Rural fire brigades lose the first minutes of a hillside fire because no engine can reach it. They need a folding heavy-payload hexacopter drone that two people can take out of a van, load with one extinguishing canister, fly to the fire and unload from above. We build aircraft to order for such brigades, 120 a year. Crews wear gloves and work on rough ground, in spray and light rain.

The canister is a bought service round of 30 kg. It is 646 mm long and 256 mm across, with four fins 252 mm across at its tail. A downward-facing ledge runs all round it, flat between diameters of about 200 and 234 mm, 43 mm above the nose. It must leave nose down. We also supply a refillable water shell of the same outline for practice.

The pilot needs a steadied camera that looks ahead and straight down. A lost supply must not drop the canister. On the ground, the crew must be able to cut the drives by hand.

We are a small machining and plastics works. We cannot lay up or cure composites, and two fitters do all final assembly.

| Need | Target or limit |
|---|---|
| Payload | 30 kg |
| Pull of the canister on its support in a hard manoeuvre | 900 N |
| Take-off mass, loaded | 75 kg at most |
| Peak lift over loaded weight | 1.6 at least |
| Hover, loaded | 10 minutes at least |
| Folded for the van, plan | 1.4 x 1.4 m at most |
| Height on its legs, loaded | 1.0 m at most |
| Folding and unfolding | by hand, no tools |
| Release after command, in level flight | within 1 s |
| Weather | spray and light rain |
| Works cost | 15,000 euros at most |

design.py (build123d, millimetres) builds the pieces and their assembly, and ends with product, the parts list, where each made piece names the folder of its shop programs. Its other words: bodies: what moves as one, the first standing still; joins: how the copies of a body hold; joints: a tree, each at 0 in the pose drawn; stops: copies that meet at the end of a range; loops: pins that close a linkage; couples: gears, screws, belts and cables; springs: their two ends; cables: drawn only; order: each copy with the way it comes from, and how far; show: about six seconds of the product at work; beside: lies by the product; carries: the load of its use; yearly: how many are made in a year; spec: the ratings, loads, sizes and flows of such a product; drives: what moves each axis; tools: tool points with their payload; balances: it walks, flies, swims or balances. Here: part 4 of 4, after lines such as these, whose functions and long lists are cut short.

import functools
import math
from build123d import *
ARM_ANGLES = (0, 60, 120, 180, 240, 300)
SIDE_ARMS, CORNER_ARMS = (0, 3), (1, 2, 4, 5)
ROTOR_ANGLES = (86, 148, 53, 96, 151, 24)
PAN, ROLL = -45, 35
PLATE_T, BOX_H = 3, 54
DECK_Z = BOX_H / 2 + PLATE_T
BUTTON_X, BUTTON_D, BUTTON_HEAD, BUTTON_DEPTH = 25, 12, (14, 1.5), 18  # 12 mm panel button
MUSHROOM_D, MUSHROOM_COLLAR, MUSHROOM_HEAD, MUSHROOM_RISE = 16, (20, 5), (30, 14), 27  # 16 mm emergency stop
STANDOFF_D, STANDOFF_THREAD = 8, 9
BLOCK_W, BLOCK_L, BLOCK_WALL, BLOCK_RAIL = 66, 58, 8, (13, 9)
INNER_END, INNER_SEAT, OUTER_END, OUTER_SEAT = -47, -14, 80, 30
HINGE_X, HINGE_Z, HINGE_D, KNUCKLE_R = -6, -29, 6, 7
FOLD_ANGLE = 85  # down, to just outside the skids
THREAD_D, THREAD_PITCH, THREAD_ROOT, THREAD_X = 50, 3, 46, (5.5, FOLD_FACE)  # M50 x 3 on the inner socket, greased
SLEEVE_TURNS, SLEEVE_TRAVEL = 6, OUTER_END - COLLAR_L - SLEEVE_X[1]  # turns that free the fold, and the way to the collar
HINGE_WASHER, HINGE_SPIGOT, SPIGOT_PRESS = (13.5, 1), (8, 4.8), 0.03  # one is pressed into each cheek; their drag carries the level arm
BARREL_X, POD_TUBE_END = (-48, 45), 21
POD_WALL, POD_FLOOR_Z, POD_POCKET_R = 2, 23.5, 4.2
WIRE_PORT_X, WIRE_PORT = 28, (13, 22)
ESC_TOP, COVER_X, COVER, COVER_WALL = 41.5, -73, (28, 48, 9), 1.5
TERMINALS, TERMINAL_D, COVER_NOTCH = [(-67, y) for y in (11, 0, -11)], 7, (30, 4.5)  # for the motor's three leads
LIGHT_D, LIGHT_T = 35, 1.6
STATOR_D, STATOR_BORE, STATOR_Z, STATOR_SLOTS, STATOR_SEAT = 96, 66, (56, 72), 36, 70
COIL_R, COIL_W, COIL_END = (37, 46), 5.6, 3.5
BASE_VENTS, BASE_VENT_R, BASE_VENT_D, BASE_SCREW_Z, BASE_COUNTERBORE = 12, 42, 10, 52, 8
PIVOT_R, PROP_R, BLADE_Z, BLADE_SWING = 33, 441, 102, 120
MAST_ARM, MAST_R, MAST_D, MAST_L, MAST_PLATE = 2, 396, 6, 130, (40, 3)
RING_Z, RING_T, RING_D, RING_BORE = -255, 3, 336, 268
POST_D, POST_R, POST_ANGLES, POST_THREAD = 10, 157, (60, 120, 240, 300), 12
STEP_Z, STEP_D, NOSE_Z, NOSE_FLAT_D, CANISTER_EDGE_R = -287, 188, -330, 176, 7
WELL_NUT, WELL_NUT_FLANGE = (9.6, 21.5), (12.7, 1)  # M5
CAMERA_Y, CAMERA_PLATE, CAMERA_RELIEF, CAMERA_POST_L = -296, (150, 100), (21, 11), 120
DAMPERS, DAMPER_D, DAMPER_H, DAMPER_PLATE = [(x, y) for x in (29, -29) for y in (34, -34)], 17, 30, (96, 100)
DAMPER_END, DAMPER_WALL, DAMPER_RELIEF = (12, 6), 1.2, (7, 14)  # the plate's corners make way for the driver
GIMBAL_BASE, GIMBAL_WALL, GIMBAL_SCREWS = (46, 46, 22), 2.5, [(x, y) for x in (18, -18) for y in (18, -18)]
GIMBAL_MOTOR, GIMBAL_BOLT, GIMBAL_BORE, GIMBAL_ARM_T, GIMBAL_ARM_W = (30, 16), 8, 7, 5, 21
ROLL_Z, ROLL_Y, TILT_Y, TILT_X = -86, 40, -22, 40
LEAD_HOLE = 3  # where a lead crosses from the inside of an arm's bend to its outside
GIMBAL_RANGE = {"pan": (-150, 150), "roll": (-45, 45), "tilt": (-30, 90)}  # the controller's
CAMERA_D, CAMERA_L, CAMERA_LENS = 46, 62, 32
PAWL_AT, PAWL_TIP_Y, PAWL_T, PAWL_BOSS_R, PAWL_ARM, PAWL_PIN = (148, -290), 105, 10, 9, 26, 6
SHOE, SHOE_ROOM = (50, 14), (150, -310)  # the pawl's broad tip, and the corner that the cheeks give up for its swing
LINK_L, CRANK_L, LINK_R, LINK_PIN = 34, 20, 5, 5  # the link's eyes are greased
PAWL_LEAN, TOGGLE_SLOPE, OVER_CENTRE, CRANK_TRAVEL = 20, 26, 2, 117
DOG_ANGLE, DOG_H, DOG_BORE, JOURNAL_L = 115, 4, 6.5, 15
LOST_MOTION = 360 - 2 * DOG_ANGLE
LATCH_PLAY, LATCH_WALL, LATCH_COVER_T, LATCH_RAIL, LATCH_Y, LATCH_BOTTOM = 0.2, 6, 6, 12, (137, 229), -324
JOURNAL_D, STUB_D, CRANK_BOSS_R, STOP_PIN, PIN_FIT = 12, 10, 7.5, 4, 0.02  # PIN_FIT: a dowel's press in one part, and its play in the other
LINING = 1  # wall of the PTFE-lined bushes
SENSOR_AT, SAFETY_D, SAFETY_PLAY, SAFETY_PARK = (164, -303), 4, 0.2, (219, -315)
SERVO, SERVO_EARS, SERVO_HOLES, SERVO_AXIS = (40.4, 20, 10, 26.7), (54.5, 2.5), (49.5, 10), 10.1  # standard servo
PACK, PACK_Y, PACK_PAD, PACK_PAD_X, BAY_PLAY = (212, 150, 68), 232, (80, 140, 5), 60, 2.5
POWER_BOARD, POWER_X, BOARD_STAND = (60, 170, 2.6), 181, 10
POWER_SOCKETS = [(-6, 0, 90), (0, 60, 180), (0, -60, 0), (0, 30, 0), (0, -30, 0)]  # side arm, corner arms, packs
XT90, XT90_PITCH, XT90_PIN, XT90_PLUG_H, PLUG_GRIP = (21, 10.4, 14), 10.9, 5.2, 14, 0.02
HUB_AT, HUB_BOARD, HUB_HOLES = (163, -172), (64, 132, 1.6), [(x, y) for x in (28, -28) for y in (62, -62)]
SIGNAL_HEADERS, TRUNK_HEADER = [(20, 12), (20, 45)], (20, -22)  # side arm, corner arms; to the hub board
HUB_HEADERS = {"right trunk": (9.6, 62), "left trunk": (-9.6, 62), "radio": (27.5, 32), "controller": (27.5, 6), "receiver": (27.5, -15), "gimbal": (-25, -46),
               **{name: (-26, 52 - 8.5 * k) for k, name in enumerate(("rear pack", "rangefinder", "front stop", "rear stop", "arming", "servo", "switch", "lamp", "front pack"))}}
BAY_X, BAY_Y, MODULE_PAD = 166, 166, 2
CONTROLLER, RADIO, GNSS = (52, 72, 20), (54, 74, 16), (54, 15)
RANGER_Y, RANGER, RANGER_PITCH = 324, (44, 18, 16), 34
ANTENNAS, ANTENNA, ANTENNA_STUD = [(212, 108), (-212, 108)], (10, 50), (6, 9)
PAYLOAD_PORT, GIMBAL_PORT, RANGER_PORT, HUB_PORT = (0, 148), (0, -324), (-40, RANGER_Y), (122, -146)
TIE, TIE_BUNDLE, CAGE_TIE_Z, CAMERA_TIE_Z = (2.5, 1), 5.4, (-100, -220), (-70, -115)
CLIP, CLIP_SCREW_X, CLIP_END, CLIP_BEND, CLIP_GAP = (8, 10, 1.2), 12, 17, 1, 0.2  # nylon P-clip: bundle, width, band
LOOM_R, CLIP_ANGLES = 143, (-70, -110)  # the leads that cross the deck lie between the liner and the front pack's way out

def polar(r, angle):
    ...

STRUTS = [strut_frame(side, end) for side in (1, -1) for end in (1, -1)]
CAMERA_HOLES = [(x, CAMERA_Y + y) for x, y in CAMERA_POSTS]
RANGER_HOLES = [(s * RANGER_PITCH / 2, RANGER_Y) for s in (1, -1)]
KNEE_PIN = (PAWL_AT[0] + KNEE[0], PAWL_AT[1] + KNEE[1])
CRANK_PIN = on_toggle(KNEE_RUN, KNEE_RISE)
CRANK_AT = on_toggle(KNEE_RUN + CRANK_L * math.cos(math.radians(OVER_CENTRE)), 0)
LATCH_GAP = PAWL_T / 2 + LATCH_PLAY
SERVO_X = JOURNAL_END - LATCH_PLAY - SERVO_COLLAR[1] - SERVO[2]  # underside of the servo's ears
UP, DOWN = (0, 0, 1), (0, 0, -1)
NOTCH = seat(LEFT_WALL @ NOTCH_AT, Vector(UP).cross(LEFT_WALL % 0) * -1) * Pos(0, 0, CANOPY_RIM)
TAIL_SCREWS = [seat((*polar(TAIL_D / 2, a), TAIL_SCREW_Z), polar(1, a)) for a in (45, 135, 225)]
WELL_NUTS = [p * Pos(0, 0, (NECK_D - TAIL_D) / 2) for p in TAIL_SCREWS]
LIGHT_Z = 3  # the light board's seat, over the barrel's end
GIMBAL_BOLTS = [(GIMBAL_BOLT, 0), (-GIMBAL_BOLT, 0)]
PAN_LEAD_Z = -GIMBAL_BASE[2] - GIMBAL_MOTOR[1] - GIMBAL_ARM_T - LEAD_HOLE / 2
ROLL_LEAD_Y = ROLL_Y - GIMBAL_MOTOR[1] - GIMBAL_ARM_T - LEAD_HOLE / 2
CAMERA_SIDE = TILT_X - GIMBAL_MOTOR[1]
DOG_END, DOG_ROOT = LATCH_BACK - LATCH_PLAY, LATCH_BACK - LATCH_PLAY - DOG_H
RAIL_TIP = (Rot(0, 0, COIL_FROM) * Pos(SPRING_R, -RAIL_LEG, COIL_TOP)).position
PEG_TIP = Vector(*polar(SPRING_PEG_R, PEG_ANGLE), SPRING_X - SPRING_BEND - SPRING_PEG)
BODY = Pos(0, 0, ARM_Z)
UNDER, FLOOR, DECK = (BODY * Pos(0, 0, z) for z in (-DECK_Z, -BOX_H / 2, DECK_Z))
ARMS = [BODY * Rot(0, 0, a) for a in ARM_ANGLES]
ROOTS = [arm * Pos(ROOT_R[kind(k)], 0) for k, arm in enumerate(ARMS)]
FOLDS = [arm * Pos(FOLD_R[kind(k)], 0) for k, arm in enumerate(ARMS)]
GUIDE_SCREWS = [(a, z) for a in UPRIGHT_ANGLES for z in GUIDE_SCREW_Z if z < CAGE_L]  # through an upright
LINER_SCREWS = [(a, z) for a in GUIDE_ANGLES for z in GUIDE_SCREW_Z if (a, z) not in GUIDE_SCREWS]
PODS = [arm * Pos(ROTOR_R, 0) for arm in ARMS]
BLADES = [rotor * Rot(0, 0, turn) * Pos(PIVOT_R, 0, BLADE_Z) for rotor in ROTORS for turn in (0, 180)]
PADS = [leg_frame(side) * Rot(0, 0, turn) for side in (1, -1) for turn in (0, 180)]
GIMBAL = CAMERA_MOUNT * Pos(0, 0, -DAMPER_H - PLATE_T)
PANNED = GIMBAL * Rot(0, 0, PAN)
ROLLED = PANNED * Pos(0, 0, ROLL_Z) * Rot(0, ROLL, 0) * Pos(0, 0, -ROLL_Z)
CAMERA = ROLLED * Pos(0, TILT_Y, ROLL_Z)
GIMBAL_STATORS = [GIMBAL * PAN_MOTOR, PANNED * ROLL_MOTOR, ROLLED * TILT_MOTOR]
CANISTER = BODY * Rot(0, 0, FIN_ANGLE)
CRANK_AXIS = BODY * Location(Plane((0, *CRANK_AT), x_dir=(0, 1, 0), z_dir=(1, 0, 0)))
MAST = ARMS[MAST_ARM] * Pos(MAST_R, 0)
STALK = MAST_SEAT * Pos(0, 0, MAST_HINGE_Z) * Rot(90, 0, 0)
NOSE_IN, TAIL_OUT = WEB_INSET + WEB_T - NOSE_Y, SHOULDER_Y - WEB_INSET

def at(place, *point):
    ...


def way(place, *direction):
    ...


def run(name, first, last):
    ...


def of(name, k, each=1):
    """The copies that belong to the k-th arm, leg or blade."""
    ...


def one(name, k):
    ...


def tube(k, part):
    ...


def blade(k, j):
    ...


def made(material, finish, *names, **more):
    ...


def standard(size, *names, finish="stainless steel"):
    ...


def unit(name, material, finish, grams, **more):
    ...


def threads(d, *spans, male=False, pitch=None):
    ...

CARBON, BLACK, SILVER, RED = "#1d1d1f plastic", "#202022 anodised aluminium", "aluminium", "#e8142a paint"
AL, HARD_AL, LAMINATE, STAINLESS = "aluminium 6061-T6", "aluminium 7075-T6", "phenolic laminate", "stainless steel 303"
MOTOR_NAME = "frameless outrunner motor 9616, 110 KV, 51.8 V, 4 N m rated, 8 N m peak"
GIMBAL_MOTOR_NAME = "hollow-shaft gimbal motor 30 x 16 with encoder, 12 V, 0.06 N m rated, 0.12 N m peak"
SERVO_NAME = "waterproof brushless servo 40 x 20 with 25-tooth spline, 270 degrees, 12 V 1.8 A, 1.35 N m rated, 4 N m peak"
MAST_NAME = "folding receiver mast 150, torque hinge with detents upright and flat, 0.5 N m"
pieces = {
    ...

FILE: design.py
    **made("stainless steel 420", "stainless steel", "Pawl", "Pawl pin", "Crank", "Drive dog"),
    **made("ABS", RED, "Canopy"),
    **made("HDPE", "#e01b30 plastic", "Canister"),
    **made("PC", "#2b2b2b plastic", "Canister tail"),
    **made("PA12", "#1c1c1c plastic", "Gimbal base", "Pan arm", "Roll arm", "Camera shell", "Slot tray"),
    **made("PA6-GF30", "#4b4d55 plastic", "CCW blade", "CW blade"),
    **made("acetal (POM)", "white plastic", "Blade washer"),
    **made("PC", "clear", "Lens"),
    **made("PC", "#b4b8c2 plastic", "Controller cover"),
    **made("rubber EPDM", "black rubber", "Foot pad"),
    **made("foam", "dark grey foam", "Battery pad", "Module pad"),
    **made("foam", "black foam", "Blade holder"),
    **made("FR4", "green", "Power board", "Hub board"),
    **made("FR4", "white", "Light board"),
    # Every screw in a metal thread, but for the thumb screws, is set with threadlocker, which the joins leave out
    **standard("ISO7380 M4x12", "Root screw", "Cover screw", "Clip screw"),
    **standard("ISO7380 M4x10", "Standoff screw", "Post screw"),
    **standard("ISO7380 M4x8", "Damper screw"),
    **standard("ISO7380 M3x25", "Guide screw", finish="blackened steel"),
    **standard("ISO7380 M3x8", "Guard screw", "Board screw", "Mast screw"),
    **standard("ISO7380 M3x6", "Stand screw", "Rangefinder screw"),
    **standard("ISO7380 M3x5", "Lens screw", "Liner screw", finish="blackened steel"),
    **standard("ISO7380 M2.5x8", "Gimbal screw", finish="blackened steel"),
    **standard("ISO7380 M5x12", "Cage screw", "Ring screw"),
    **standard("ISO7380 M5x20", "Beam screw", "Latch screw"),
    **standard("ISO4026 M4x5", "Pod pin", finish="blackened steel"),
    **standard("ISO4026 M3x5", "Root pin", finish="blackened steel"),
    **standard("ISO4762 M3x14", "Root clamp screw", "Collar screw", "Mast clamp screw", finish="blackened steel"),
    **standard("ISO4762 M4x10", "Servo screw"),
    **standard("ISO4762 M4x16", "Pod screw", finish="blackened steel"),
    **standard("ISO4762 M4x16", "Hub screw"),
    **standard("ISO4762 M4x20", "Motor screw"),
    **standard("ISO4762 M5x16", "Shaft screw"),
    **standard("ISO4762 M5x30", "Pivot screw"),
    **standard("ISO4762 M5x40", "Leg bolt"),
    **standard("ISO4762 M5x20", "Leg screw"),
    **standard("ISO7040 M5", "Leg nut"),
    **standard("ISO7040 M5", "Hinge nut", finish="zinc steel"),  # property class 05
    **standard("ISO10511 M4", "Clip nut"),
    **standard("TAPPING 2.9x9.5", "Base screw", finish="blackened steel"),
    **standard("ISO7380 M5x25", "Tail screw", finish="blackened steel"),
    **{name: unit(f"hardened dowel pin {d} m6 x {length}, martensitic stainless steel, ISO 8734", "hardened stainless steel, 50 HRC", "ground steel", grams)
       for name, d, length, grams in (("Link pin", LINK_PIN, PAWL_T, 1.5), ("Stop pin", STOP_PIN, 10, 1))},
    "Wave washer": unit("wave spring washer 20 x 28 x 0.3, for 20 mm shaft, 40 N", "spring steel", "bright steel", 0.688, flexible=True),
    **{name: unit(f"wrapped composite bush {d} x {d + 2 * LINING} x {length}", "mild steel strip with sintered bronze and PTFE lining", "tin-plated steel", grams)
       for name, d, length, grams in (("Pawl bush", PAWL_PIN, PAWL_T, 1.65), ("Journal bush", JOURNAL_D, JOURNAL_L, 4.6), ("Stub bush", STUB_D, LATCH_COVER_T, 1.55))},
    "Hinge spring washer": unit("conical spring washer DIN 6796 5, 5.3 x 11 x 1.2, 8 kN when flat", "spring steel", "blackened steel", 0.7),
    "Socket pin": unit("slotted spring pin ISO 8752 3 x 4, heavy duty", "spring steel", "blackened steel", 0.13, flexible=True),
    "Canopy screw": unit("knurled thumb screw M3 x 10, low, head 12 x 2.5", STAINLESS, "blackened steel", 2.6, threads=threads(3, ((0, 0, 0), (0, 0, -10)), male=True)),
    "Safety screw": unit("knurled thumb screw M4 x 20, with collar, head 16 x 9.5", STAINLESS, "stainless steel", 9.3, threads=threads(4, ((0, 0, 0), (0, 0, -20)), male=True)),
    **standard("BEARING 6001", "Bearing outer ring", "Bearing inner ring", finish="steel"),  # shielded; balls and shields are left out
    **standard("ORING 43x2", "Sleeve O-ring", finish="black rubber"),
    "Stator": unit(MOTOR_NAME, "electrical steel and copper", "copper", 400),
    "Magnet ring": unit(MOTOR_NAME, "steel and neodymium magnets", "#161616 paint", 145),
    # The controller and the potting that fills its box are drawn as one block
    "Speed controller": unit("potted sensorless speed controller 6-14S, 80 A, 120 A peak, M3 phase terminals, 5 V lamp output", "potted electronics", "black plastic", 150),
    "Damper": unit("hollow gimbal damping ball 17 x 30 with two M4 inserts, 0.8 N/mm", "silicone", "black rubber", 4,
                   threads=threads(4, ((0, 0, 0), (0, 0, DAMPER_END[1])), ((0, 0, DAMPER_H), (0, 0, DAMPER_H - DAMPER_END[1])))),
    "Gimbal stator": unit(GIMBAL_MOTOR_NAME, "aluminium, steel and copper", BLACK, 22, threads=threads(2.5, *[((x, y, 0), (x, y, 4)) for x, y in GIMBAL_BOLTS])),
    "Gimbal rotor": unit(GIMBAL_MOTOR_NAME, "aluminium and steel", BLACK, 16, threads=threads(2.5, *[((x, y, GIMBAL_MOTOR[1]), (x, y, GIMBAL_MOTOR[1] - 4)) for x, y in GIMBAL_BOLTS])),
    "Gimbal controller": unit("three-axis gimbal controller module 12 V, 3 x 1.5 A", "electronics", "black plastic", 8),
    "Camera": unit("zoom camera module 1080p with Ethernet output, 12 V 4 W", "glass and aluminium", "#101012 plastic", 85),
    "Servo case": unit(SERVO_NAME, "aluminium, steel and copper", BLACK, 78),
    "Servo output": unit(SERVO_NAME, "steel", "steel", 1.2),
    "Pawl switch": unit("inductive position switch M5 x 0.5, 25 long, NPN, 12 V", "stainless steel", "stainless steel", 5, threads=threads(5, ((0, 0, 0), (0, 0, 20)), male=True, pitch=0.5)),
    "Switch nut": unit("thin lock nut M5 x 0.5", "stainless steel", "stainless steel", 0.8, threads=threads(5, ((0, 0, 0), (0, 0, 2.7)), pitch=0.5)),
    "Board standoff": unit("brass board spacer M3 x 10, hexagonal, tapped through", "brass", "brass", 1.6, threads=threads(3, ((0, 0, 0), (0, 0, BOARD_STAND)))),
    "Power socket": unit("XT90 board socket, keyed, 90 A, 120 A peak", "PA6 and brass", "yellow plastic", 7),
    "Power plug": unit("XT90-S anti-spark plug, keyed, 90 A, 120 A peak", "PA6 and brass", "yellow plastic", 9),
    "Flight controller": unit("flight controller with three inertial units, barometer and two supply inputs, 5 V 3 W", "aluminium and electronics", "#303236 paint", 90),
    "Radio": unit("control and video radio with fan, Ethernet port and two antenna sockets, 12 V 8 W", "aluminium and electronics", "black plastic", 110),
    "Satellite receiver": unit("dual-system RTK satellite receiver with three-axis compass, 5 V 1 W", "ABS and electronics", "black plastic", 45),
    "Mast foot": unit(MAST_NAME, "aluminium", BLACK, 13),
    "Mast stalk": unit(MAST_NAME, "aluminium and carbon", BLACK, 17),
    "Rangefinder": unit("laser rangefinder 40 m, 5 V 1 W", "ABS and electronics", "black plastic", 18, threads=threads(3, *[((x, 0, 0), (x, 0, -5)) for x, _ in RANGER_HOLES])),
    "Status lamp": unit("status lamp module with smoked window, 5 V 1 W", "PC and electronics", "#141012 plastic", 15),
    "Button": unit("panel push button 12 mm, latching, flush, 2 A", "stainless steel 304", "stainless steel", 5.8, threads=threads(BUTTON_D, ((0, 0, 0), (0, 0, -12)), male=True, pitch=0.75)),
    "Button nut": unit("panel nut M12 x 0.75, 14 across flats", "brass", "nickel", 1.1, threads=threads(BUTTON_D, ((0, 0, 0), (0, 0, 3)), pitch=0.75)),
    "Stop button": unit("emergency stop button 16 mm, short body, 30 mm head, twist release, 2 changeover, gold contacts", "pa6", "red plastic", 14,
                        threads=threads(MUSHROOM_D, ((0, 0, 0), (0, 0, -9.5)), male=True, pitch=1)),
    "Stop nut": unit("thin panel nut M16x1, hexagon 19, 2.5 thick, brass", "brass", "nickel", 2.6, threads=threads(MUSHROOM_D, ((0, 0, 0), (0, 0, 2.5)), pitch=1)),
    "Antenna": unit("stub antenna 2.4 GHz, 10 x 50, M6 x 0.75 panel stud, with its coaxial lead", "TPE and brass", "black rubber", 8,
                    threads=threads(ANTENNA_STUD[0], ((0, 0, 0), (0, 0, ANTENNA_STUD[1])), male=True, pitch=0.75)),
    "Antenna nut": unit("thin panel nut M6x0.75, hexagon 8, 2 thick, brass", "brass", "nickel", 0.5, threads=threads(ANTENNA_STUD[0], ((0, 0, 0), (0, 0, 2)), pitch=0.75)),
    "Battery": unit("semi-solid lithium pouch battery pack 14S 51.8 V 25 Ah, 125 A, 250 A peak, with handle, fuse, protection board, thermistor, CAN gauge and latching output switch with two-channel stop input",
                    "lithium cells", "#232326 plastic", 5200),
    "Filler plug": unit("flanged rubber sealing plug for a 25 mm hole", "rubber EPDM", "black rubber", 9),
    "Well nut": unit("rubber well nut M5 with brass insert, 9.6 x 21.5, grip 0.9 to 5.9", "rubber EPDM", "black rubber", 3, threads=threads(5, ((0, 0, -13), (0, 0, -WELL_NUT[1])))),
    "Grommet": unit("rubber grommet for a 12 mm hole, 12 x 8, 3 mm panel", "rubber", "black rubber", 1, flexible=True),
    "Deck grommet": unit("rubber grommet for a 20 mm hole, 20 x 15, 3 mm panel", "rubber", "black rubber", 2, flexible=True),
    **{name: unit("cable tie 2.5 x 100, nylon, 80 N", "pa66", "black plastic", 0.2, flexible=True) for name in ("Cage tie", "Camera tie")},
    "Loom clip": unit("nylon P-clip 8 mm, 10 wide, M4, black", "pa66", "black plastic", 0.7, flexible=True),
    "Battery strap": unit("hook-and-loop battery strap 25 x 650", "fabric", "black fabric", 18),
}

bodies = {"frame": ["Lower plate-1"]}
joints, stops, couples, joins, drives = [], [], [], [], []
PARK = [(a - r + 180) % 180 - 90 for a, r in zip(ARM_ANGLES, ROTOR_ANGLES)]  # turns each bridge across its arm
STOWED = {}
for k in range(6):
    n, fold, pod = k + 1, FOLDS[k], PODS[k]
    bodies[f"arm {n}"] = [one("Outer socket", k), one("Socket pin", k + 6), one("Clamp collar", k + 6), *of("Collar screw", k + 6, 2), tube(k, "outer"),
                          *[one(p, k) for p in ("Pod mount", "Pod pin", "Guard plate", "Speed controller", "Controller cover", "Lens", "Light board", "Motor base", "Stator")],
                          *of("Pod screw", k, 3), *of("Guard screw", k, 2), *of("Lens screw", k, 2), *of("Motor screw", k, 4), *of("Bearing outer ring", k, 2)]
    bodies[f"sleeve {n}"] = [one("Lock sleeve", k), one("Sleeve O-ring", k)]
    bodies[f"rotor {n}"] = [*[one(p, k) for p in ("Rotor cap", "Magnet ring", "Motor shaft", "Bearing spacer", "Shaft screw", "Prop hub", "Prop bridge")], *of("Bearing inner ring", k, 2),
                            *of("Hub screw", k, 4), *of("Pivot bush", k, 2), *of("Blade washer", k, 2), *of("Blade washer", k + 6, 2), *of("Wave washer", k, 2), *of("Pivot screw", k, 2)]
    inward = 90 if (ROTOR_ANGLES[k] + PARK[k] - ARM_ANGLES[k]) % 360 == 90 else -90
    stowed = {f"sleeve {n}.turn": 360 * SLEEVE_TURNS, f"rotor {n}": PARK[k], f"blade {n}a": inward, f"blade {n}b": -inward}
    STOWED.update(stowed)
    joints += [{"name": f"fold {n}", "type": "hinge", "on": "frame", "moves": f"arm {n}", "at": at(fold, HINGE_X, 0, HINGE_Z), "axis": way(fold, 0, 1, 0), "range": [0, FOLD_ANGLE],
                "after": stowed, "holds_by": [one("Lock sleeve", k), one("Inner socket", k)]},
               {"name": f"sleeve {n}", "type": "turn-slide", "on": f"arm {n}", "moves": f"sleeve {n}", "at": at(fold, 0, 0, 0), "axis": way(fold, 1, 0, 0),
                "holds_by": [one("Sleeve O-ring", k), one("Outer socket", k)],
                "range": {"turn": [0, 360 * SLEEVE_TRAVEL / THREAD_PITCH], "slide": [0, SLEEVE_TRAVEL]}},  # off its thread it stays on the arm, between the flange and the collar
               {"name": f"rotor {n}", "type": "hinge", "on": f"arm {n}", "moves": f"rotor {n}", "at": at(pod, 0, 0, STATOR_Z[0]), "axis": UP}]
    for j, letter in enumerate("ab"):
        bodies[f"blade {n}{letter}"] = [blade(k, j)]
        joints.append({"name": f"blade {n}{letter}", "type": "hinge", "on": f"rotor {n}", "moves": f"blade {n}{letter}", "at": at(BLADES[2 * k + j], 0, 0, 0), "axis": UP,
                       "range": [-BLADE_SWING, BLADE_SWING], "holds_by": [one("Blade washer", 12 + 2 * k + j), blade(k, j)]})
    stops += [{"joint": f"fold {n}", "at": end, "between": [one("Outer socket", k), one("Inner socket", k)]} for end in (0, FOLD_ANGLE)]
    stops += [{"joint": f"sleeve {n}.slide", "at": end, "between": [one("Lock sleeve", k), other]} for end, other in ((0, one("Outer socket", k)), (SLEEVE_TRAVEL, one("Clamp collar", k + 6)))]
    couples.append({"follows": f"sleeve {n}.slide", "drive": f"sleeve {n}.turn", "ratio": THREAD_PITCH / 360, "between": [one("Lock sleeve", k), one("Inner socket", k)]})  # it rides on the arm, and screws on the frame
    drives.append({"joint": f"rotor {n}", "by": [one("Stator", k), one("Magnet ring", k)], "rated": 4, "peak": 8, "speed": 4500 * 6})  # 4500 rpm
    joins += [[tube(k, "inner"), one("Root block", k), "clamp"], [tube(k, "inner"), one("Inner socket", k), "glue"], [tube(k, "outer"), one("Outer socket", k), "glue"],
              [one("Clamp collar", k), one("Inner socket", k), "clamp"], [one("Clamp collar", k + 6), one("Outer socket", k), "clamp"], [one("Pod mount", k), tube(k, "outer"), "clamp"],
              [one("Speed controller", k), one("Pod mount", k), "glue"], [one("Controller cover", k), one("Speed controller", k), "glue"],  # by the potting, and by a sealant that peels
              [one("Socket pin", k), one("Inner socket", k), "press"], [one("Socket pin", k + 6), one("Outer socket", k), "press"],
              *[[washer, one("Inner socket", k), "press"] for washer in of("Hinge washer", k, 2)],
              [one("Light board", k), one("Lens", k), "glue"], [one("Stator", k), one("Motor base", k), "glue"], [one("Magnet ring", k), one("Rotor cap", k), "glue"],
              *[[ring, one("Motor base", k), "press"] for ring in of("Bearing outer ring", k, 2)]]

bodies.update({
    "pan": ["Pan arm-1", "Gimbal rotor-1", "Gimbal stator-2", *run("Gimbal screw", 3, 4), *run("Gimbal screw", 7, 8)],
    "roll": ["Roll arm-1", "Gimbal rotor-2", "Gimbal stator-3", *run("Gimbal screw", 5, 6), *run("Gimbal screw", 9, 10)],
    "camera": ["Camera shell-1", "Camera-1", "Gimbal rotor-3", *run("Gimbal screw", 11, 12)],
    "dog": ["Drive dog-1", "Servo output-1"], "crank": ["Crank-1", "Link pin-2"], "link": ["Link-1"], "pawl": ["Pawl-1", "Pawl bush-1", "Link pin-1"],
    "mast": ["Mast stalk-1", "Module pad-4", "Satellite receiver-2"],
    "canister": ["Canister-1", "Canister tail-1", "Filler plug-1", *run("Well nut", 1, 3), *run("Tail screw", 1, 3)]})
ACROSS = (1, 0, 0)

joints += [
    {"name": "mast", "type": "hinge", "on": "frame", "moves": "mast", "at": at(STALK, 0, 0, 0), "axis": way(STALK, -1, 0, 0), "range": [0, 90], "holds_by": ["Mast foot-1", "Mast stalk-1"]},
    {"name": "pan", "type": "hinge", "on": "frame", "moves": "pan", "at": at(GIMBAL_STATORS[0], 0, 0, 8), "axis": UP, "range": [end - PAN for end in GIMBAL_RANGE["pan"]]},
    {"name": "roll", "type": "hinge", "on": "pan", "moves": "roll", "at": at(GIMBAL_STATORS[1], 0, 0, 8), "axis": way(PANNED, 0, 1, 0), "range": [end - ROLL for end in GIMBAL_RANGE["roll"]]},
    {"name": "tilt", "type": "hinge", "on": "roll", "moves": "camera", "at": at(GIMBAL_STATORS[2], 0, 0, 8), "axis": way(ROLLED, 1, 0, 0), "range": list(GIMBAL_RANGE["tilt"])},
    {"name": "release", "type": "hinge", "on": "frame", "moves": "crank", "at": at(BODY, 0, *CRANK_AT), "axis": ACROSS, "range": [0, CRANK_TRAVEL]},
    {"name": "lost motion", "type": "hinge", "on": "crank", "moves": "dog", "at": at(BODY, DOG_ROOT, *CRANK_AT), "axis": ACROSS, "range": [-LOST_MOTION, 0]},  # how far the servo lags behind the crank
    {"name": "link", "type": "hinge", "on": "crank", "moves": "link", "at": at(BODY, 2.5, *CRANK_PIN), "axis": ACROSS},
    {"name": "pawl", "type": "hinge", "on": "frame", "moves": "pawl", "at": at(BODY, 0, *PAWL_AT), "axis": ACROSS},
    {"name": "drop", "type": "slide", "on": "frame", "moves": "canister", "at": at(BODY, 0, 0, RING_Z / 2), "axis": DOWN, "range": [0, 240], "after": {"release": CRANK_TRAVEL},
     "comes_out": True, "holds_by": "load"}]  # the range ends just over the floor; in flight the canister falls right out
stops += [{"joint": "mast", "at": end, "between": ["Mast stalk-1", "Mast foot-1"]} for end in (0, 90)]
stops += [{"joint": "release", "at": end, "between": ["Crank-1", one("Stop pin", k)]} for k, end in enumerate((0, CRANK_TRAVEL))]
stops += [{"joint": "lost motion", "at": end, "between": ["Drive dog-1", "Crank-1"]} for end in (-LOST_MOTION, 0)]
drives += [{"joint": name, "by": [one("Gimbal stator", k), one("Gimbal rotor", k)], "rated": 0.06, "peak": 0.12, "speed": 90} for k, name in enumerate(("pan", "roll", "tilt"))]
drives.append({"joint": "release", "by": ["Servo case-1", "Servo output-1"], "rated": 1.35, "peak": 4, "speed": 400})  # it pushes the crank by the dog's jaw
STUCK = [*[("Upper plate-1", module) for module in ("Flight controller-1", "Radio-1", "Satellite receiver-1")], ("Mast stalk-1", "Satellite receiver-2")]
joins += [*[[one("Leg joiner", k), other, "glue"] for k in range(4) for other in (one("Strut", k), one("Skid bow", k // 2))],
          *[[one("Foot pad", k), one("Skid bow", k // 2), "glue"] for k in range(4)],
          *[[one("Power socket", k), one("Power board", k // 5), "solder"] for k in range(10)],
          *[[one("Power plug", k), one("Power socket", k), "press"] for k in range(10)],  # held by its contact springs, and pulled by hand
          *[[one("Module pad", k), other, "glue"] for k, pair in enumerate(STUCK) for other in pair],  # foam tape, sticky on both faces
          *[[one("Grommet", k), plate, "snap"] for k, plate in enumerate(["Lower plate-1"] * 3 + ["Camera plate-1", "Damper plate-1"])], ["Deck grommet-1", "Upper plate-1", "snap"],
          *[[one(tie, k), post, "tie"] for tie, post in (("Cage tie", "Cage post-2"), ("Camera tie", "Camera post-2")) for k in (0, 1)],
          ["Filler plug-1", "Canister-1", "press"], *[[nut, "Canister-1", "snap"] for nut in run("Well nut", 1, 3)],  # a well nut is swollen by its screw
          *[[one("Battery pad", k), "Lower plate-1", "glue"] for k in range(4)], *[[one("Blade holder", k + 1), one("Blade holder", k), "rests"] for k in range(5)],
          *[[one("Battery strap", k), one("Battery", k // 2), "tie"] for k in range(4)],  # closed by hook and loop
          ["Mast clamp-1", tube(MAST_ARM, "inner"), "clamp"], ["Slot tray-1", "Canopy-1", "glue"], ["Status lamp-1", "Nose web-1", "glue"], ["Gimbal controller-1", "Gimbal base-1", "glue"], ["Camera-1", "Camera shell-1", "glue"],
          ["Pawl bush-1", "Pawl-1", "press"], ["Journal bush-1", "Latch body-1", "press"], ["Stub bush-1", "Latch cover-1", "press"],
          ["Pawl pin-1", "Latch body-1", "press"], *[[pin, "Latch body-1", "press"] for pin in run("Stop pin", 1, 2)], ["Link pin-1", "Pawl-1", "press"], ["Link pin-2", "Crank-1", "press"]]


def put(copies, source=None, travel=60, **more):
    step = {"put": [copies] if isinstance(copies, str) else copies, **more}
    return {**step, "from": list(source), "travel": travel} if source else step


def group(name, steps, source, travel):
    return [{"group": name, "steps": steps}, put(f"@{name}", source, travel)]


def arm_steps(k):
    """From the root block out to the blades."""
    out, back, near_side, far_side = (way(ARMS[k], *v) for v in ((1, 0, 0), (-1, 0, 0), (0, -1, 0), (0, 1, 0)))
    rings = lambda j: [one("Bearing outer ring", 2 * k + j), one("Bearing inner ring", 2 * k + j)]
    mast_clamp = [put("Mast clamp-1", out, 80), put(run("Mast clamp screw", 1, 2), near_side, 20)] * (k == MAST_ARM)
    return [put(tube(k, "inner"), out, 100), put(one("Root pin", k), UP, 10), put(of("Root clamp screw", k, 2), near_side, 20), *mast_clamp,
            *group(f"inner socket {k + 1}", [put(one("Inner socket", k)), put(one("Clamp collar", k), back, 30)], out, 50), put(one("Socket pin", k), UP, 10), put(of("Collar screw", k, 2), near_side, 20),
            *[put(washer, path=[way(ARMS[k], 0, s * (HINGE_SPIGOT[1] + 0.5), 0), (0, 0, -20)]) for washer, s in zip(of("Hinge washer", k, 2), (-1, 1))],
            put(one("Outer socket", k), out, 40),  # both washers still lie on their cheeks, FORK_PLAY wider than the tongue
            put(one("Hinge pin", k), near_side, 40), put(one("Hinge spring washer", k), far_side, 15), put(one("Hinge nut", k), far_side, 15),
            *group(f"sleeve {k + 1}", [put(one("Lock sleeve", k)), put(one("Sleeve O-ring", k), out, 10)], out, 90), put(one("Clamp collar", k + 6), out, 30), put(tube(k, "outer"), out, 60),
            put(one("Socket pin", k + 6), UP, 10), put(of("Collar screw", k + 6, 2), near_side, 20), put(one("Pod mount", k), out, 120), put(one("Pod pin", k), near_side, 10), put(of("Pod screw", k, 3), near_side, 25),
            put(one("Guard plate", k), DOWN, 20), put(of("Guard screw", k, 2), DOWN, 15), put(one("Speed controller", k), UP, 30),
            *group(f"light {k + 1}", [put(one("Lens", k)), put(one("Light board", k), back, 25)], out, 25), put(one("Lens screw", 2 * k), far_side, 10), put(one("Lens screw", 2 * k + 1), near_side, 10),
            *group(f"motor {k + 1}", [put(one("Motor base", k)), put(rings(0), DOWN, 20), put(one("Motor shaft", k), DOWN, 50), put(one("Bearing spacer", k), UP, 40), put(rings(1), UP, 25),
                                      put(one("Stator", k), UP, 30)], UP, 20), put(of("Motor screw", k, 4), UP, 50), put(one("Controller cover", k), UP, 20),
            *group(f"bell {k + 1}", [put(one("Rotor cap", k)), put(one("Magnet ring", k), DOWN, 15)], UP, 40), put(one("Shaft screw", k), UP, 25),
            put(one("Prop hub", k), UP, 20), put(of("Hub screw", k, 4), UP, 30), put(of("Pivot bush", k, 2), UP, 10), put(of("Blade washer", k, 2), UP, 20),
            put([blade(k, 0), blade(k, 1)], UP, 20), put(of("Blade washer", k + 6, 2), UP, 10), put(of("Wave washer", k, 2), UP, 10), put(one("Prop bridge", k), UP, 10),
            put(of("Pivot screw", k, 2), UP, 35)]


def leg_steps(side):
    ks = (2 * side, 2 * side + 1)
    down = lambda k: way(STRUTS[k], 0, 0, -1)
    up = lambda k: way(STRUTS[k], 0, 0, 1)
    steps = [put(one("Skid bow", side)), put(of("Foot pad", side, 2), way(PADS[2 * side], 0, 0, -1), 30)]
    for k in ks:
        steps += [put(one("Leg joiner", k), up(k), 50), put(one("Strut", k), up(k), 50), put(one("Leg socket", k), up(k), 60),
                  put(one("Leg bolt", k), way(STRUTS[k], 0, 1, 0), 50), put(one("Leg nut", k), way(STRUTS[k], 0, -1, 0), 20)]
    return [*group(f"leg {side + 1}", steps, DOWN, 30), put(of("Leg screw", side, 8), DOWN, 25)]


def gimbal_steps():
    axes = [way(p, 0, 0, 1) for p in GIMBAL_STATORS]
    backs = [way(p, 0, 0, -1) for p in GIMBAL_STATORS]
    motor = lambda k: [one("Gimbal stator", k), one("Gimbal rotor", k)]
    return [put("Gimbal base-1"), put("Gimbal controller-1", UP, 30), put(motor(0), axes[0], 10), put(of("Gimbal screw", 0, 2), backs[0], 40),
            put("Pan arm-1", axes[0], 10), put(of("Gimbal screw", 3, 2), axes[0], 12), put(motor(1), axes[1], 10), put(of("Gimbal screw", 1, 2), backs[1], 12),
            put("Roll arm-1", axes[1], 10), put(of("Gimbal screw", 4, 2), axes[1], 12),
            *group("camera", [put("Camera shell-1"), put(motor(2), backs[2], 10), put(of("Gimbal screw", 5, 2), axes[2], 65), put("Camera-1", way(CAMERA, 0, -1, 0), 60)], way(CAMERA, 0, -1, 0), 70),
            put(of("Gimbal screw", 2, 2), backs[2], 12), put("Damper plate-1", UP, 10), put("Grommet-5", UP, 10), put(run("Base screw", 1, 4), UP, 15),
            put(run("Damper", 1, 4), UP, 10), put(run("Damper screw", 5, 8), DOWN, 12)]


LEFT = (-1, 0, 0)
latch_steps = [put("Latch body-1"), put([*run("Stop pin", 1, 2), "Journal bush-1"], ACROSS, 30), put("Pawl pin-1", LEFT, 30),
               *group("pawl", [put("Pawl-1"), put("Pawl bush-1", ACROSS, 35)], ACROSS, 20),
               put("Crank-1", ACROSS, 25), put("Crank spring-1", ACROSS, 18), put(run("Link pin", 1, 2), ACROSS, 15), put("Link-1", ACROSS, 12),
               *group("latch cover", [put("Latch cover-1"), put("Stub bush-1", ACROSS, 10)], ACROSS, 25), put(run("Cover screw", 1, 3), ACROSS, 15), put("Safety screw-1", ACROSS, 25),
               put("Drive dog-1", LEFT, 20), put(["Servo case-1", "Servo output-1"], LEFT, 20), put(run("Servo screw", 1, 4), LEFT, 35), put("Pawl switch-1", LEFT, 15), put("Switch nut-1", LEFT, 25)]
order = [  # each grommet is folded into its hole, and the well nuts go in unswollen
    put("Lower plate-1"), put(run("Grommet", 1, 3), UP, 10), put(run("Root block", 1, 6), UP, 20), put(run("Root screw", 1, 24), DOWN, 20), put(run("Standoff", 1, 14), UP, 20), put(run("Standoff screw", 1, 14), DOWN, 20),
    put(run("Board standoff", 1, 12), UP, 20), put(run("Stand screw", 1, 12), DOWN, 15), put("Rangefinder-1", DOWN, 20), put(run("Rangefinder screw", 1, 2), UP, 15),
    put(run("Antenna", 1, 2), DOWN, 15), put(run("Antenna nut", 1, 2), UP, 15), put(run("Leg block", 1, 4), UP, 20),
    put([*run("Upright", 1, 4), *run("Cage post", 1, 4)], DOWN, 20), put(run("Cage screw", 1, 8), UP, 20), put(run("Camera post", 1, 4), DOWN, 20), put(run("Post screw", 1, 4), UP, 20),
    put([*run("Side web", 1, 4), *run("Corner web", 1, 4)], UP, 70), put(run("Nose cheek", 1, 2), UP, 70),
    *group("nose", [put("Nose web-1"), put("Status lamp-1", (0, 1, 0), 10)], UP, 70),
    *group("tail", [put("Tail web-1"), put(["Button-1", "Stop button-1"], (0, 1, 0), 30), put(["Button nut-1", "Stop nut-1"], (0, -1, 0), 25)], UP, 70),
    *group("deck", [put("Upper plate-1"), put("Deck grommet-1", UP, 10), put(run("Board standoff", 13, 16), UP, 10), put(run("Stand screw", 13, 16), DOWN, 15),
                    put(run("Loom clip", 1, 2), UP, 15), put(run("Clip screw", 1, 2), UP, 15), put(run("Clip nut", 1, 2), DOWN, 10)], UP, 20),
    put([*run("Root screw", 25, 48), *run("Standoff screw", 15, 28)], UP, 20), *leg_steps(0), *leg_steps(1),
    *group("latch", [put("Cage ring-1"), put("Latch beam-1", DOWN, 10), *group("latch body", latch_steps, DOWN, 10), put(run("Latch screw", 1, 2), UP, 25)], DOWN, 30),
    put([*run("Ring screw", 1, 4), *run("Beam screw", 1, 4)], DOWN, 25), put("Well liner-1", UP, 320), put(run("Guide strip", 1, 6), UP, 370),
    *[put(one(name, k), (*polar(1, a), 0), 30) for name, places in (("Guide screw", GUIDE_SCREWS), ("Liner screw", LINER_SCREWS)) for k, (a, _) in enumerate(places)],
    *[step for k in range(6) for step in arm_steps(k)],
    *group("camera mount", [*gimbal_steps(), put("Camera plate-1", UP, 10), put("Grommet-4", UP, 10), put(run("Damper screw", 1, 4), UP, 12)], DOWN, 20), put(run("Post screw", 5, 8), DOWN, 12),
    *[step for k in (0, 1) for step in group(f"power board {k + 1}", [put(one("Power board", k)), put(of("Power socket", k, 5), UP, 10)], UP, 70)], put(run("Board screw", 1, 12), UP, 15),
    put("Hub board-1", UP, 20), put(run("Board screw", 13, 16), UP, 15), put(run("Module pad", 1, 3), UP, 20), put(["Flight controller-1", "Radio-1", "Satellite receiver-1"], UP, 20),
    put(["Mast foot-1", "Mast stalk-1"], UP, 20), put(run("Mast screw", 1, 2), UP, 15), put("Module pad-4", way(STALK, *UP), 20), put("Satellite receiver-2", way(STALK, *UP), 20),
    put([*run("Cage tie", 1, 2), *run("Camera tie", 1, 2)], in_place="tied"),
    put(run("Battery pad", 1, 4), UP, 70), put(run("Battery", 1, 2), UP, 70), put(run("Battery strap", 1, 4), in_place="threaded"), put(run("Power plug", 1, 10), UP, 50),
    *group("canopy", [put("Canopy-1"), put("Slot tray-1", DOWN, 40)], UP, 100), put(run("Canopy screw", 1, 4), UP, 20),
    *group("canister", [put("Canister-1"), put("Filler plug-1", UP, 15), *[put(one("Well nut", k), way(CANISTER * p, 0, 0, 1), 25) for k, p in enumerate(WELL_NUTS)], put("Canister tail-1", UP, 70),
                        *[put(one("Tail screw", k), way(CANISTER * p, 0, 0, 1), 30) for k, p in enumerate(TAIL_SCREWS)]], UP, 460),
    *[put(holder, UP, 30) for holder in run("Blade holder", 1, 6)]]


def wire(d, finish, *legs):
    """A cable along legs of (body, place, points); a point is x, y, z and the way that the cable runs there."""
    return {"d": d, "finish": finish, "through": [[body, at(place, *p[:3]), way(place, *Vector(*p[3:]).normalized())] for body, place, points in legs for p in points]}


def cores(*leads):
    """Each lead as its supply and its return core, side by side."""
    both = []
    for lead in leads:
        ways = [Vector(heading) for _, _, heading in lead["through"]]
        sides = [Plane((0, 0, 0), z_dir=ways[0]).x_dir * lead["d"] / 4]
        for before, now in zip(ways, ways[1:]):
            sides.append(sides[-1] - (before + now) * (sides[-1].dot(now) / (1 + before.dot(now))))
        both += [{**lead, "d": lead["d"] / 2, "through": [[body, at(Pos(side * s), *point), heading] for (body, point, heading), side in zip(lead["through"], sides)]} for s in (1, -1)]
    return both


PLUG_Z = BOARD_STAND + POWER_BOARD[2] + XT90[2] + XT90_PLUG_H - BOX_H / 2
HEADER_Z = BOARD_STAND + POWER_BOARD[2] + 6 - BOX_H / 2
HUB_Z = DECK_Z + BOARD_STAND + HUB_BOARD[2] + 6
SOCKET_Z = DECK_Z + MODULE_PAD + CONTROLLER[2] / 2
FIRST_PINS = {"servo": (-1.25, 0), "arming": (0, -1.7), **dict.fromkeys(("front stop", "rear stop", "rangefinder", "switch", "lamp"), (-0.6, -1.7))}  # between pins 1 and 2 of a header
LOOP_R = 15
POLES = ((XT90_PITCH / 2, "red rubber"), (-XT90_PITCH / 2, "black rubber"))
SIGNAL = "dark grey rubber"


def quarter(k):
    """The place of the power board's half of the body that feeds arm k, and the side of it on which the arm lies."""
    return BODY * Rot(0, 0, 180 * (k in (2, 3, 4))), (1 if k in (1, 4) else -1)


def down_the_arm(k, y, z, x):
    """From the root block's back through the fold, with slack in both tubes, to the underside of the speed controller."""
    r = x - 8
    return [("frame", ROOTS[k], [(-BLOCK_L - 4, y, z, 1, 0, 0), (-10, y, z + 9, 1, 0, 0), (30, y, z - 10, 1, 0, 0)]),
            ("frame", FOLDS[k], [(-56, y, z + 9, 1, 0, 0), (-14, y, z - 6, 1, 0, 0)]),
            (f"arm {k + 1}", FOLDS[k], [(OUTER_SEAT, y, z - 6, 1, 0, 0), *[(80 + 50 * n, y, z + 11 * (-1) ** n, 1, 0, 0) for n in range(6)]]),
            (f"arm {k + 1}", PODS[k], [(-60, y, z - 5, 1, 0, 0), (8, y, z - 5, 1, 0, 0), (x, y, z - 5 + r, *UP), (x, y, POD_FLOOR_Z, *UP)])]


def to_the_corner(s, offset):
    return [(144 + offset, s * 134, 0, -0.8, s * 0.6, 0), (124 + offset, s * 180, 0, 0, s, 0)]


def arm_cables(k):
    half, s = quarter(k)
    arm, leads = f"arm {k + 1}", []
    for y, finish in POLES:
        if k in SIDE_ARMS:
            x = POWER_X + POWER_SOCKETS[0][0]
            start = [(x, y, PLUG_Z, *UP), (x, y, 20, *UP), (x + LOOP_R, y, 20 + LOOP_R, 1, 0, 0), (x + 2 * LOOP_R, y, 20, *DOWN), (x + 2 * LOOP_R, y, LOOP_R, *DOWN)]
        else:
            x, y0 = POWER_X - s * y, POWER_SOCKETS[1][1]
            start = [(x, s * y0, PLUG_Z, *UP), (x, s * y0, 20, *UP), (x, s * (y0 + LOOP_R), 20 + LOOP_R, 0, s, 0), (x, s * (y0 + 2 * LOOP_R), 20, *DOWN),
                     (x, s * (y0 + 2 * LOOP_R), LOOP_R, *DOWN), (x, s * (y0 + 3 * LOOP_R), 0, 0, s, 0), *to_the_corner(s, -s * y)]
        leads.append(wire(4.5, finish, ("frame", half, start), *down_the_arm(k, y, 0, WIRE_PORT_X)))
    x, y = POWER_X + SIGNAL_HEADERS[0][0], SIGNAL_HEADERS[k not in SIDE_ARMS][1]
    start = [(x, y, HEADER_Z, *UP), (x + 10, y, 0, 1, 0, 0)] if k in SIDE_ARMS else [(x, s * y, HEADER_Z, *UP), (x, s * (y + 12), 3, 0, s, 0), (x - 6, s * 105, -7, -0.4, s, 0), *to_the_corner(s, 0)]
    leads.append(wire(3, SIGNAL, ("frame", half, start), *down_the_arm(k, 0, 0, WIRE_PORT_X - 3.5)))
    leads += [wire(3.5, "black rubber", (arm, PODS[k], [(*polar(BASE_VENT_R - 2, a), STATOR_Z[0] - COIL_END, *DOWN), (polar(BASE_VENT_R, a)[0] - 8, 1.6 * y, ESC_TOP + 2.2, -1, -y / 25, 0),
                                                        (x + TERMINAL_D / 2, y, ESC_TOP + 2, -1, 0, 0)])) for a, (x, y) in zip((150, 180, 210), TERMINALS)]
    lamp_x = WIRE_PORT_X + 3.5
    return [*leads, wire(2, SIGNAL, (arm, PODS[k], [(lamp_x, 0, POD_FLOOR_Z, *DOWN), (lamp_x, 0, 9, *DOWN), (lamp_x + 9, 0, 0, 1, 0, 0), (BARREL_X[1] + LIGHT_Z - LIGHT_T, 0, 0, 1, 0, 0)]))]


def pack_cables(half, s):
    """From a pack's inner end, over the deck and down to its plug on one power board."""
    y = POWER_SOCKETS[3][1]
    return [wire(6, finish, ("frame", half, [(88 + x, s * (PACK_Y - PACK[1] / 2), 39, 0, -s, 0), (112 + x, s * (104 + x), 54, 0.6, -s * 0.8, 0.2), (165 + x, s * (62 + x), 62, 0.6, -s * 0.8, 0),
                                             (POWER_X + x, s * y, 32, *DOWN), (POWER_X + x, s * y, PLUG_Z, *DOWN)])) for x, finish in POLES]


def on_hub(name):
    (x, y), (dx, dy) = HUB_HEADERS[name], FIRST_PINS.get(name, (0, 0))
    return HUB_AT[0] + x + dx, HUB_AT[1] + y + dy, HUB_Z


def from_hub(name, d, *points):
    return wire(d, SIGNAL, ("frame", BODY, [(*on_hub(name), *UP), *points]))


def below_deck(name, d, dx, dy, *points):
    """From a header of the hub board down through the port in the deck."""
    (x, y, z), (px, py) = on_hub(name), (HUB_PORT[0] + dx, HUB_PORT[1] + dy)
    return from_hub(name, d, ((x + px) / 2, (y + py) / 2, z + math.hypot(x - px, y - py) / 2, px - x, py - y, 0), (px, py, z, *DOWN), (px, py, BOX_H / 2, *DOWN), *points)


def to_the_stop(name, dx, dy, z, side):
    """One of the stop button's two circuits."""
    return below_deck(name, 2, dx, dy, *to_the_tail(z), (0, 312, z, -1, 0, 0), (side - BUTTON_X, BUTTON_TABS, 9, *DOWN), (side - BUTTON_X, BUTTON_TABS, 0, *DOWN))


def to_the_antenna(side, *points):
    """From the radio over the deck, and down through a power board's window."""
    x, y = ANTENNAS[side < 0]
    return wire(2, "black rubber", ("frame", BODY, [(BAY_X + 20 * side, BAY_Y - RADIO[1] / 2, 40, 0, -1, 0), *points, (side * 203, 86, 28, *DOWN), (side * 208, 98, 4, 0.4 * side, 1, -0.8),
                                                   (x, y, ANTENNA_STUD[1] - DECK_Z, *DOWN)]))


def round_the_well(r, z, last):
    return [(*polar(r, a), z, *polar(1, a + 90), 0) for a in range(-40, last, 20)]


def in_the_loom(out, up, last):
    """On the deck round the front of the liner, under the pack's leads and through both clips; out and up place a lead in the bundle."""
    return [(*polar(LOOM_R + out, a), DECK_Z + CLIP[2] + CLIP[0] / 2 + up, *polar(1, a - 90), 0) for a in range(CLIP_ANGLES[0] + 20, last - 1, -20)]


def to_the_tail(z):
    return [*round_the_well(146, z, 41), (111, 150, z, 0, 1, 0), (111, 300, z, 0, 1, 0), (95, 313, z, -1, 0, 0), (55, 312, z, -1, 0, 0)]


def to_the_nose(z):
    return [(111, -190, z, 0, -1, 0), (111, -300, z, 0, -1, 0), (90, GIMBAL_PORT[1], z, -1, 0, 0), (30, GIMBAL_PORT[1], z, -1, 0, 0)]


def to_the_latch(x, z):
    """Round the well, through the lower plate, down a cage post and round the ring's edge."""
    r = POST_R + (POST_D + TIE_BUNDLE) / 2
    down = [(*tuple((Rot(0, 0, POST_ANGLES[1]) * Pos(out, -x)).position)[:2], level, *DOWN) for out, level in ((r, CAGE_TIE_Z[0] + 10), (r, CAGE_TIE_Z[1] - 4), (RING_D / 2 + 5, RING_Z - RING_T))]
    return [*round_the_well(140, z, 61), (x + 25, PAYLOAD_PORT[1] - 2, z - 8, -1, 0, -0.5), (x, PAYLOAD_PORT[1], -20, *DOWN), (x, PAYLOAD_PORT[1], -36, *DOWN), (-40, 150 + x, -56, -1, 0, -0.3), *down]


SERVO_END, SERVO_LEAD_X = CRANK_AT[0] - SERVO_AXIS, SERVO_X - SERVO[3] + 5
TRUNK_X, TRUNK_Y = POWER_X + TRUNK_HEADER[0], TRUNK_HEADER[1]
GIMBAL_Z = -DECK_Z - CAMERA_POST_L - 2 * PLATE_T - DAMPER_H
SHAFT_WALL = GIMBAL_BORE / 2 - 0.7
ROLL_LEAD, TILT_LEAD = (back + GIMBAL_ARM_T + LEAD_HOLE / 2 for back in (ROLL_Y, TILT_X))
BEHIND_POST = (CAMERA_HOLES[1][0], CAMERA_HOLES[1][1] + (STANDOFF_D + TIE_BUNDLE) / 2)
BUTTON_TABS = TAIL_OUT - BUTTON_DEPTH - 3

# Rails. 51.8 V, 58.8 V when full: two 25 Ah packs, each with a lead pair and an anti-spark plug to each power board (240 A peak a board).
#   Each power board feeds three speed controllers (80 A peak each, 12 AWG pairs down the arms); each of these drives its motor by three
#   phase leads on screw terminals, senses it by its back voltage, and gives its lamp 5 V. A three-core lead beside each pair brings the throttle signal.
# Battery state: each pack's data lead brings charge, current and temperature to the flight controller by CAN; a divider on the hub board gives the bus voltage.
# 51.8 V, behind a 4 A fuse that breaks 1500 A: a trunk from each power board to the hub board, which also carries that board's three throttle signals.
# On the hub board the trunks share no net. Each has a suppressor, and each of the six converters a fuse and a current limit of its own:
#   left trunk (0.3 A peak):  5 V, 1 A: flight controller (0.6 A) and, through it, the receiver and compass on the mast (0.2 A).    12 V, 1 A: the radio alone (0.67 A).
#   right trunk (2.1 A peak): 5 V, 1 A: the flight controller's second supply.    5 V, 1 A: rangefinder, status lamp and the receiver on the deck (0.6 A).
#     12 V, 5 A: gimbal controller (3 x 1.5 A) with its motors and encoders, and the camera (0.33 A), by a bus from motor to motor through the hollow shafts.
#     12 V, 3 A: release servo (1.8 A) and pawl switch. The 1 A converters are 100 V parts, the other two 75 V. Hub and power boards have a conformal coat.
# Video: the camera's two Ethernet pairs run in the gimbal's bus and lead, over the hub board and up the radio's lead; two coaxial leads feed the antennas under the body.
# Every lead has supply and return, and ends in a keyed plug; the signal cores lie in the same sheaths
# Inside the body the leads are laced into looms, and at each fold they wear a braided sleeve; both are left off
# The red mushroom on the tail is the stop: it takes all power off the drives. Each pack latches its own output on, and has a changeover contact of the stop by a lead
#   of its own. It drops out only when the closed side opens and the open side closes, so a broken or shorted lead is reported by CAN and switches nothing off.
#   Should a pack fail, the other's 250 A peak is for landing at once. Turning rotors are stopped by radio. The flush button arms the release.
cables = [
    *[cable for k in range(6) for cable in arm_cables(k)],
    *[cable for turn in (0, 180) for s in (1, -1) for cable in pack_cables(BODY * Rot(0, 0, turn), s)],
    from_hub("front pack", 3, (121, -166, 68, -0.55, 0.85, 0), (90, -136, 52, -0.9, 0.2, -0.4), (66, PACK[1] / 2 - PACK_Y, 39, 0, -1, 0)),
    from_hub("rear pack", 3, (140, -95, 78, 0.2, 1, 0), (152, 0, 80, 0, 1, 0), (112, 104, 72, -0.7, 0.7, -0.2), (72, 138, 44, -0.6, 0.7, -0.4), (66, PACK_Y - PACK[1] / 2, 39, 0, 1, 0)),
    from_hub("right trunk", 4, (184, -92, 72, 0.5, 1, 0), (212, -58, 60, 0.1, 1, -0.3), (TRUNK_X, TRUNK_Y, 34, *DOWN), (TRUNK_X, TRUNK_Y, HEADER_Z, *DOWN)),
    from_hub("left trunk", 4, (146, -99, 62, -0.6, 0.8, 0), (134, -90, 47, -0.6, 0, -0.8), (114, -92, 35, -0.85, -0.5, 0), *in_the_loom(-1.95, -0.3, -150), (-146, -24, 46, -0.4, 0.85, 0.35),
             (-180, 13, 60, -0.85, 0.5, 0), (-TRUNK_X, -TRUNK_Y, 38, *DOWN), (-TRUNK_X, -TRUNK_Y, HEADER_Z, *DOWN)),
    from_hub("controller", 4, (181, -146, 70, -0.45, 0.9, 0), (163, -110, 70, -0.45, 0.9, -0.1), (141, -94, 47, -0.7, 0, -0.7), (117, -96, 35, -0.9, -0.4, 0), *in_the_loom(1.95, -0.3, -130),
             (-124, -97, 37, -1, 0, 0.1), (15 - BAY_X, -120, SOCKET_Z, 0, -1, 0), (15 - BAY_X, CONTROLLER[1] / 2 - BAY_Y, SOCKET_Z, 0, -1, 0)),
    from_hub("receiver", 3, (181, -165, 74, -0.35, 0.95, 0), (160, -112, 75, -0.45, 0.9, -0.1), (137, -96, 53, -0.7, 0, -0.7), (115, -95, 38.5, -0.9, -0.45, -0.1), *in_the_loom(0, 2.5, -190),
             (-152, 90, 37, -0.35, 0.95, 0), (-BAY_X, BAY_Y - GNSS[0] / 2, 37, 0, 1, 0)),
    from_hub("radio", 4, (203, -118, 68, 0.4, 1, 0), (228, 0, 45, 0, 1, 0), (180, 105, 42, -0.5, 0.9, 0), (BAY_X, BAY_Y - RADIO[1] / 2, 40, 0, 1, 0)),
    to_the_antenna(1, (196, 104, 46, 0.4, -1, 0)),
    to_the_antenna(-1, (128, 108, 70, -1, 0, 0.3), (0, 148, 70, -1, 0, 0), (-130, 106, 70, -1, -0.3, 0), (-190, 90, 50, -1, -0.2, -0.8)),

    wire(3, SIGNAL, ("frame", BODY, [(-BAY_X, CONTROLLER[1] / 2 - BAY_Y - 3, SOCKET_Z, 0, 1, 0), (-BAY_X - 14, -108, 39, -0.9, 0.4, -0.1), (-224, -60, 35, -0.3, 0.95, 0), (-226, 60, 35, 0.15, 1, 0),
                                     (-205, 160, 35, 0.3, 0.95, 0), (-184, 220, 32, 0, 1, 0)]),
         ("frame", DECK * NOTCH, [(0, 0, -5, *UP), (0, 0, 1, *UP)]), ("frame", MAST, [(-72, 62, 32, 1, -0.1, 0), (-44, 34, 38, 0.5, -0.85, 0.1), (-24, 6, 46, 0.4, -0.9, 0)]),
         ("mast", STALK, [(-9, 0, 40, 0.15, 0, 1), (-6, 0, 75, *UP), (-30, 0, MAST_L - 22, -0.7, 0, 0.7), (-42, 0, MAST_L - 2, *UP), (-GNSS[0] / 2, 0, MAST_L + MODULE_PAD + 6, 1, 0, 0)])),
    below_deck("gimbal", 5, -1.5, -4.5, *to_the_nose(11), (*GIMBAL_PORT, -15, *DOWN), (*GIMBAL_PORT, -33, *DOWN), (23, BEHIND_POST[1] + 3, -48, 1, -0.2, -0.1), (*BEHIND_POST, CAMERA_TIE_Z[0] + 3, *DOWN),
               (*BEHIND_POST, CAMERA_TIE_Z[1] - 3, *DOWN), (24, CAMERA_Y - 18, -132, -0.8, 0.6, 0), (0, CAMERA_Y, -146, *DOWN), (0, CAMERA_Y, GIMBAL_Z - 2, *DOWN),
               (GIMBAL_BASE[0] / 2 - GIMBAL_WALL - 6, CAMERA_Y, GIMBAL_Z - 13, 1, 0, -0.3)),
    *cores(
        below_deck("rangefinder", 3, 0, 5.5, *to_the_tail(12), (RANGER_PORT[0] + 15, 311, 11, -1, 0, 0), (RANGER_PORT[0] - 2, 319, -4, 0, 0.3, -1), (*RANGER_PORT, -20, *DOWN), (*RANGER_PORT, -DECK_Z - 2, *DOWN),
                   (-RANGER[0] / 2, RANGER_Y, -DECK_Z - 11, 1, 0, 0)),
        to_the_stop("front stop", 5, 3.5, 16, 2.5), to_the_stop("rear stop", 0, 1, 23, -2.5),
        below_deck("arming", 2, -5, 3.5, *to_the_tail(20), (BUTTON_X, BUTTON_TABS, 6, *DOWN), (BUTTON_X, BUTTON_TABS, 0, *DOWN)),
        below_deck("servo", 3, 5, -1, *to_the_latch(1.5, 14), (-74, 157, CRANK_AT[1] + 7, 1, 0.4, -0.8), (SERVO_LEAD_X, SERVO_END - 3, CRANK_AT[1], 0.3, 1, 0), (SERVO_LEAD_X, SERVO_END, CRANK_AT[1], 0, 1, 0)),
        below_deck("switch", 2, -5, -1, *to_the_latch(-1.5, 19), (-72, 160, SENSOR_AT[1] + 7, 1, 0.2, -0.6), (-LATCH_GAP - 25.5, *SENSOR_AT, 1, 0, 0)),
        below_deck("lamp", 2, 3.5, -5, *to_the_nose(18), (0, NOSE_IN + 20, 4, 0, -1, -0.3), (0, NOSE_IN + 8, 0, 0, -1, 0)),
        wire(1.8, "black rubber", ("frame", GIMBAL, [(GIMBAL_BASE[0] / 2 - GIMBAL_WALL - 6, 5, -9, -1, 0, 0), (SHAFT_WALL, 0, -17, *DOWN), (SHAFT_WALL, 0, -GIMBAL_BASE[2] - 2, *DOWN)])),
        wire(1.8, "black rubber", ("frame", GIMBAL, [(-SHAFT_WALL, 0, -GIMBAL_BASE[2] - 4, *DOWN)]),
             ("pan", PANNED, [(0, 0, PAN_LEAD_Z + 4, *DOWN), (0, 4, PAN_LEAD_Z, 0, 1, 0), (0, ROLL_LEAD - 4, PAN_LEAD_Z, 0, 1, 0), (0, ROLL_LEAD, PAN_LEAD_Z - 5, *DOWN), (0, ROLL_LEAD, ROLL_Z + 4, *DOWN),
                              (0, ROLL_LEAD - 4, ROLL_Z, 0, -1, 0), (SHAFT_WALL, ROLL_Y - 3, ROLL_Z, 0, -1, 0)])),
        wire(1.8, "black rubber", ("pan", PANNED, [(-SHAFT_WALL, ROLL_Y - 4, ROLL_Z, 0, -1, 0)]),
             ("roll", ROLLED, [(0, ROLL_LEAD_Y + 4, ROLL_Z, 0, -1, 0), (4, ROLL_LEAD_Y, ROLL_Z, 1, 0, 0), (TILT_LEAD - 4, ROLL_LEAD_Y, ROLL_Z, 1, 0, 0), (TILT_LEAD, ROLL_LEAD_Y - 5, ROLL_Z, 0, -1, 0),
                               (TILT_LEAD, TILT_Y + 4, ROLL_Z, 0, -1, 0), (TILT_LEAD - 4, TILT_Y, ROLL_Z, -1, 0, 0), (TILT_X - 3, TILT_Y, ROLL_Z + SHAFT_WALL, -1, 0, 0)])),
        wire(1.8, "black rubber", ("roll", ROLLED, [(TILT_X - 4, TILT_Y, ROLL_Z - SHAFT_WALL, -1, 0, 0)]), ("camera", CAMERA, [(CAMERA_SIDE, 0, 0, -1, 0, 0), (CAMERA_LENS / 2 + 1, 0, 0, -1, 0, 0)])))]

SPIN = {f"rotor {k + 1}": -1 if k % 2 else 1 for k in range(6)}
show = [
    {"move": {"mast": 90}, "seconds": 0.5},
    {"move": {**{name: 1080 * s for name, s in SPIN.items()}, "pan": -PAN, "roll": -ROLL}, "seconds": 1.2, "steady": True},
    {"move": {**{name: 2160 * s for name, s in SPIN.items()}, "pan": 30 - PAN, "tilt": 70}, "seconds": 1.2, "steady": True},
    {"move": {**{name: 2520 * s for name, s in SPIN.items()}, "release": CRANK_TRAVEL, "lost motion": -LOST_MOTION / 2}, "seconds": 0.4, "steady": True},
    {"move": {**{name: 3240 * s for name, s in SPIN.items()}, "drop": 240, "lost motion": 0}, "seconds": 0.8, "steady": True},
    {"move": {**STOWED, **{name: 3600 * s + STOWED[name] for name, s in SPIN.items()}, "pan": -PAN, "tilt": 0}, "seconds": 1.2},
    {"move": {**{f"fold {k + 1}": FOLD_ANGLE for k in range(6)}, "mast": 0}, "seconds": 1.3}]

product = {
    "name": "Folding heavy-payload hexacopter with a fire-extinguishing canister", "yearly": 120, "pieces": pieces, "bodies": bodies, "joins": joins, "joints": joints, "stops": stops, "couples": couples,
    "loops": [{"between": ["link", "pawl"], "at": at(BODY, 2.5, *KNEE_PIN), "axis": ACROSS}], "drives": drives, "balances": True,
    "beside": ["Blade holder-1"],
    "springs": [{"copy": "Crank spring-1", "from": ["frame", at(CRANK_AXIS, *RAIL_TIP)], "to": ["crank", at(CRANK_AXIS, *PEG_TIP)]}],
    "tools": [{"on": "Latch beam-1", "at": at(BODY, 0, 0, STEP_Z), "payload_kg": 30}], "carries": [{"on": ["Pawl-1"], "newtons": 300}],
    "cables": cables, "order": order, "show": show,
    "spec": {"grams": 35900, "volts": 51.8,
             "loads": [*[{"on": one("Prop hub", k), "newtons": 210, "way": UP} for k in (0, 1)], {"on": "Pawl-1", "newtons": 900, "way": DOWN, "at": at(BODY, 0, PAWL_TIP_Y + SHOE[1] / 2, STEP_Z)}]}}
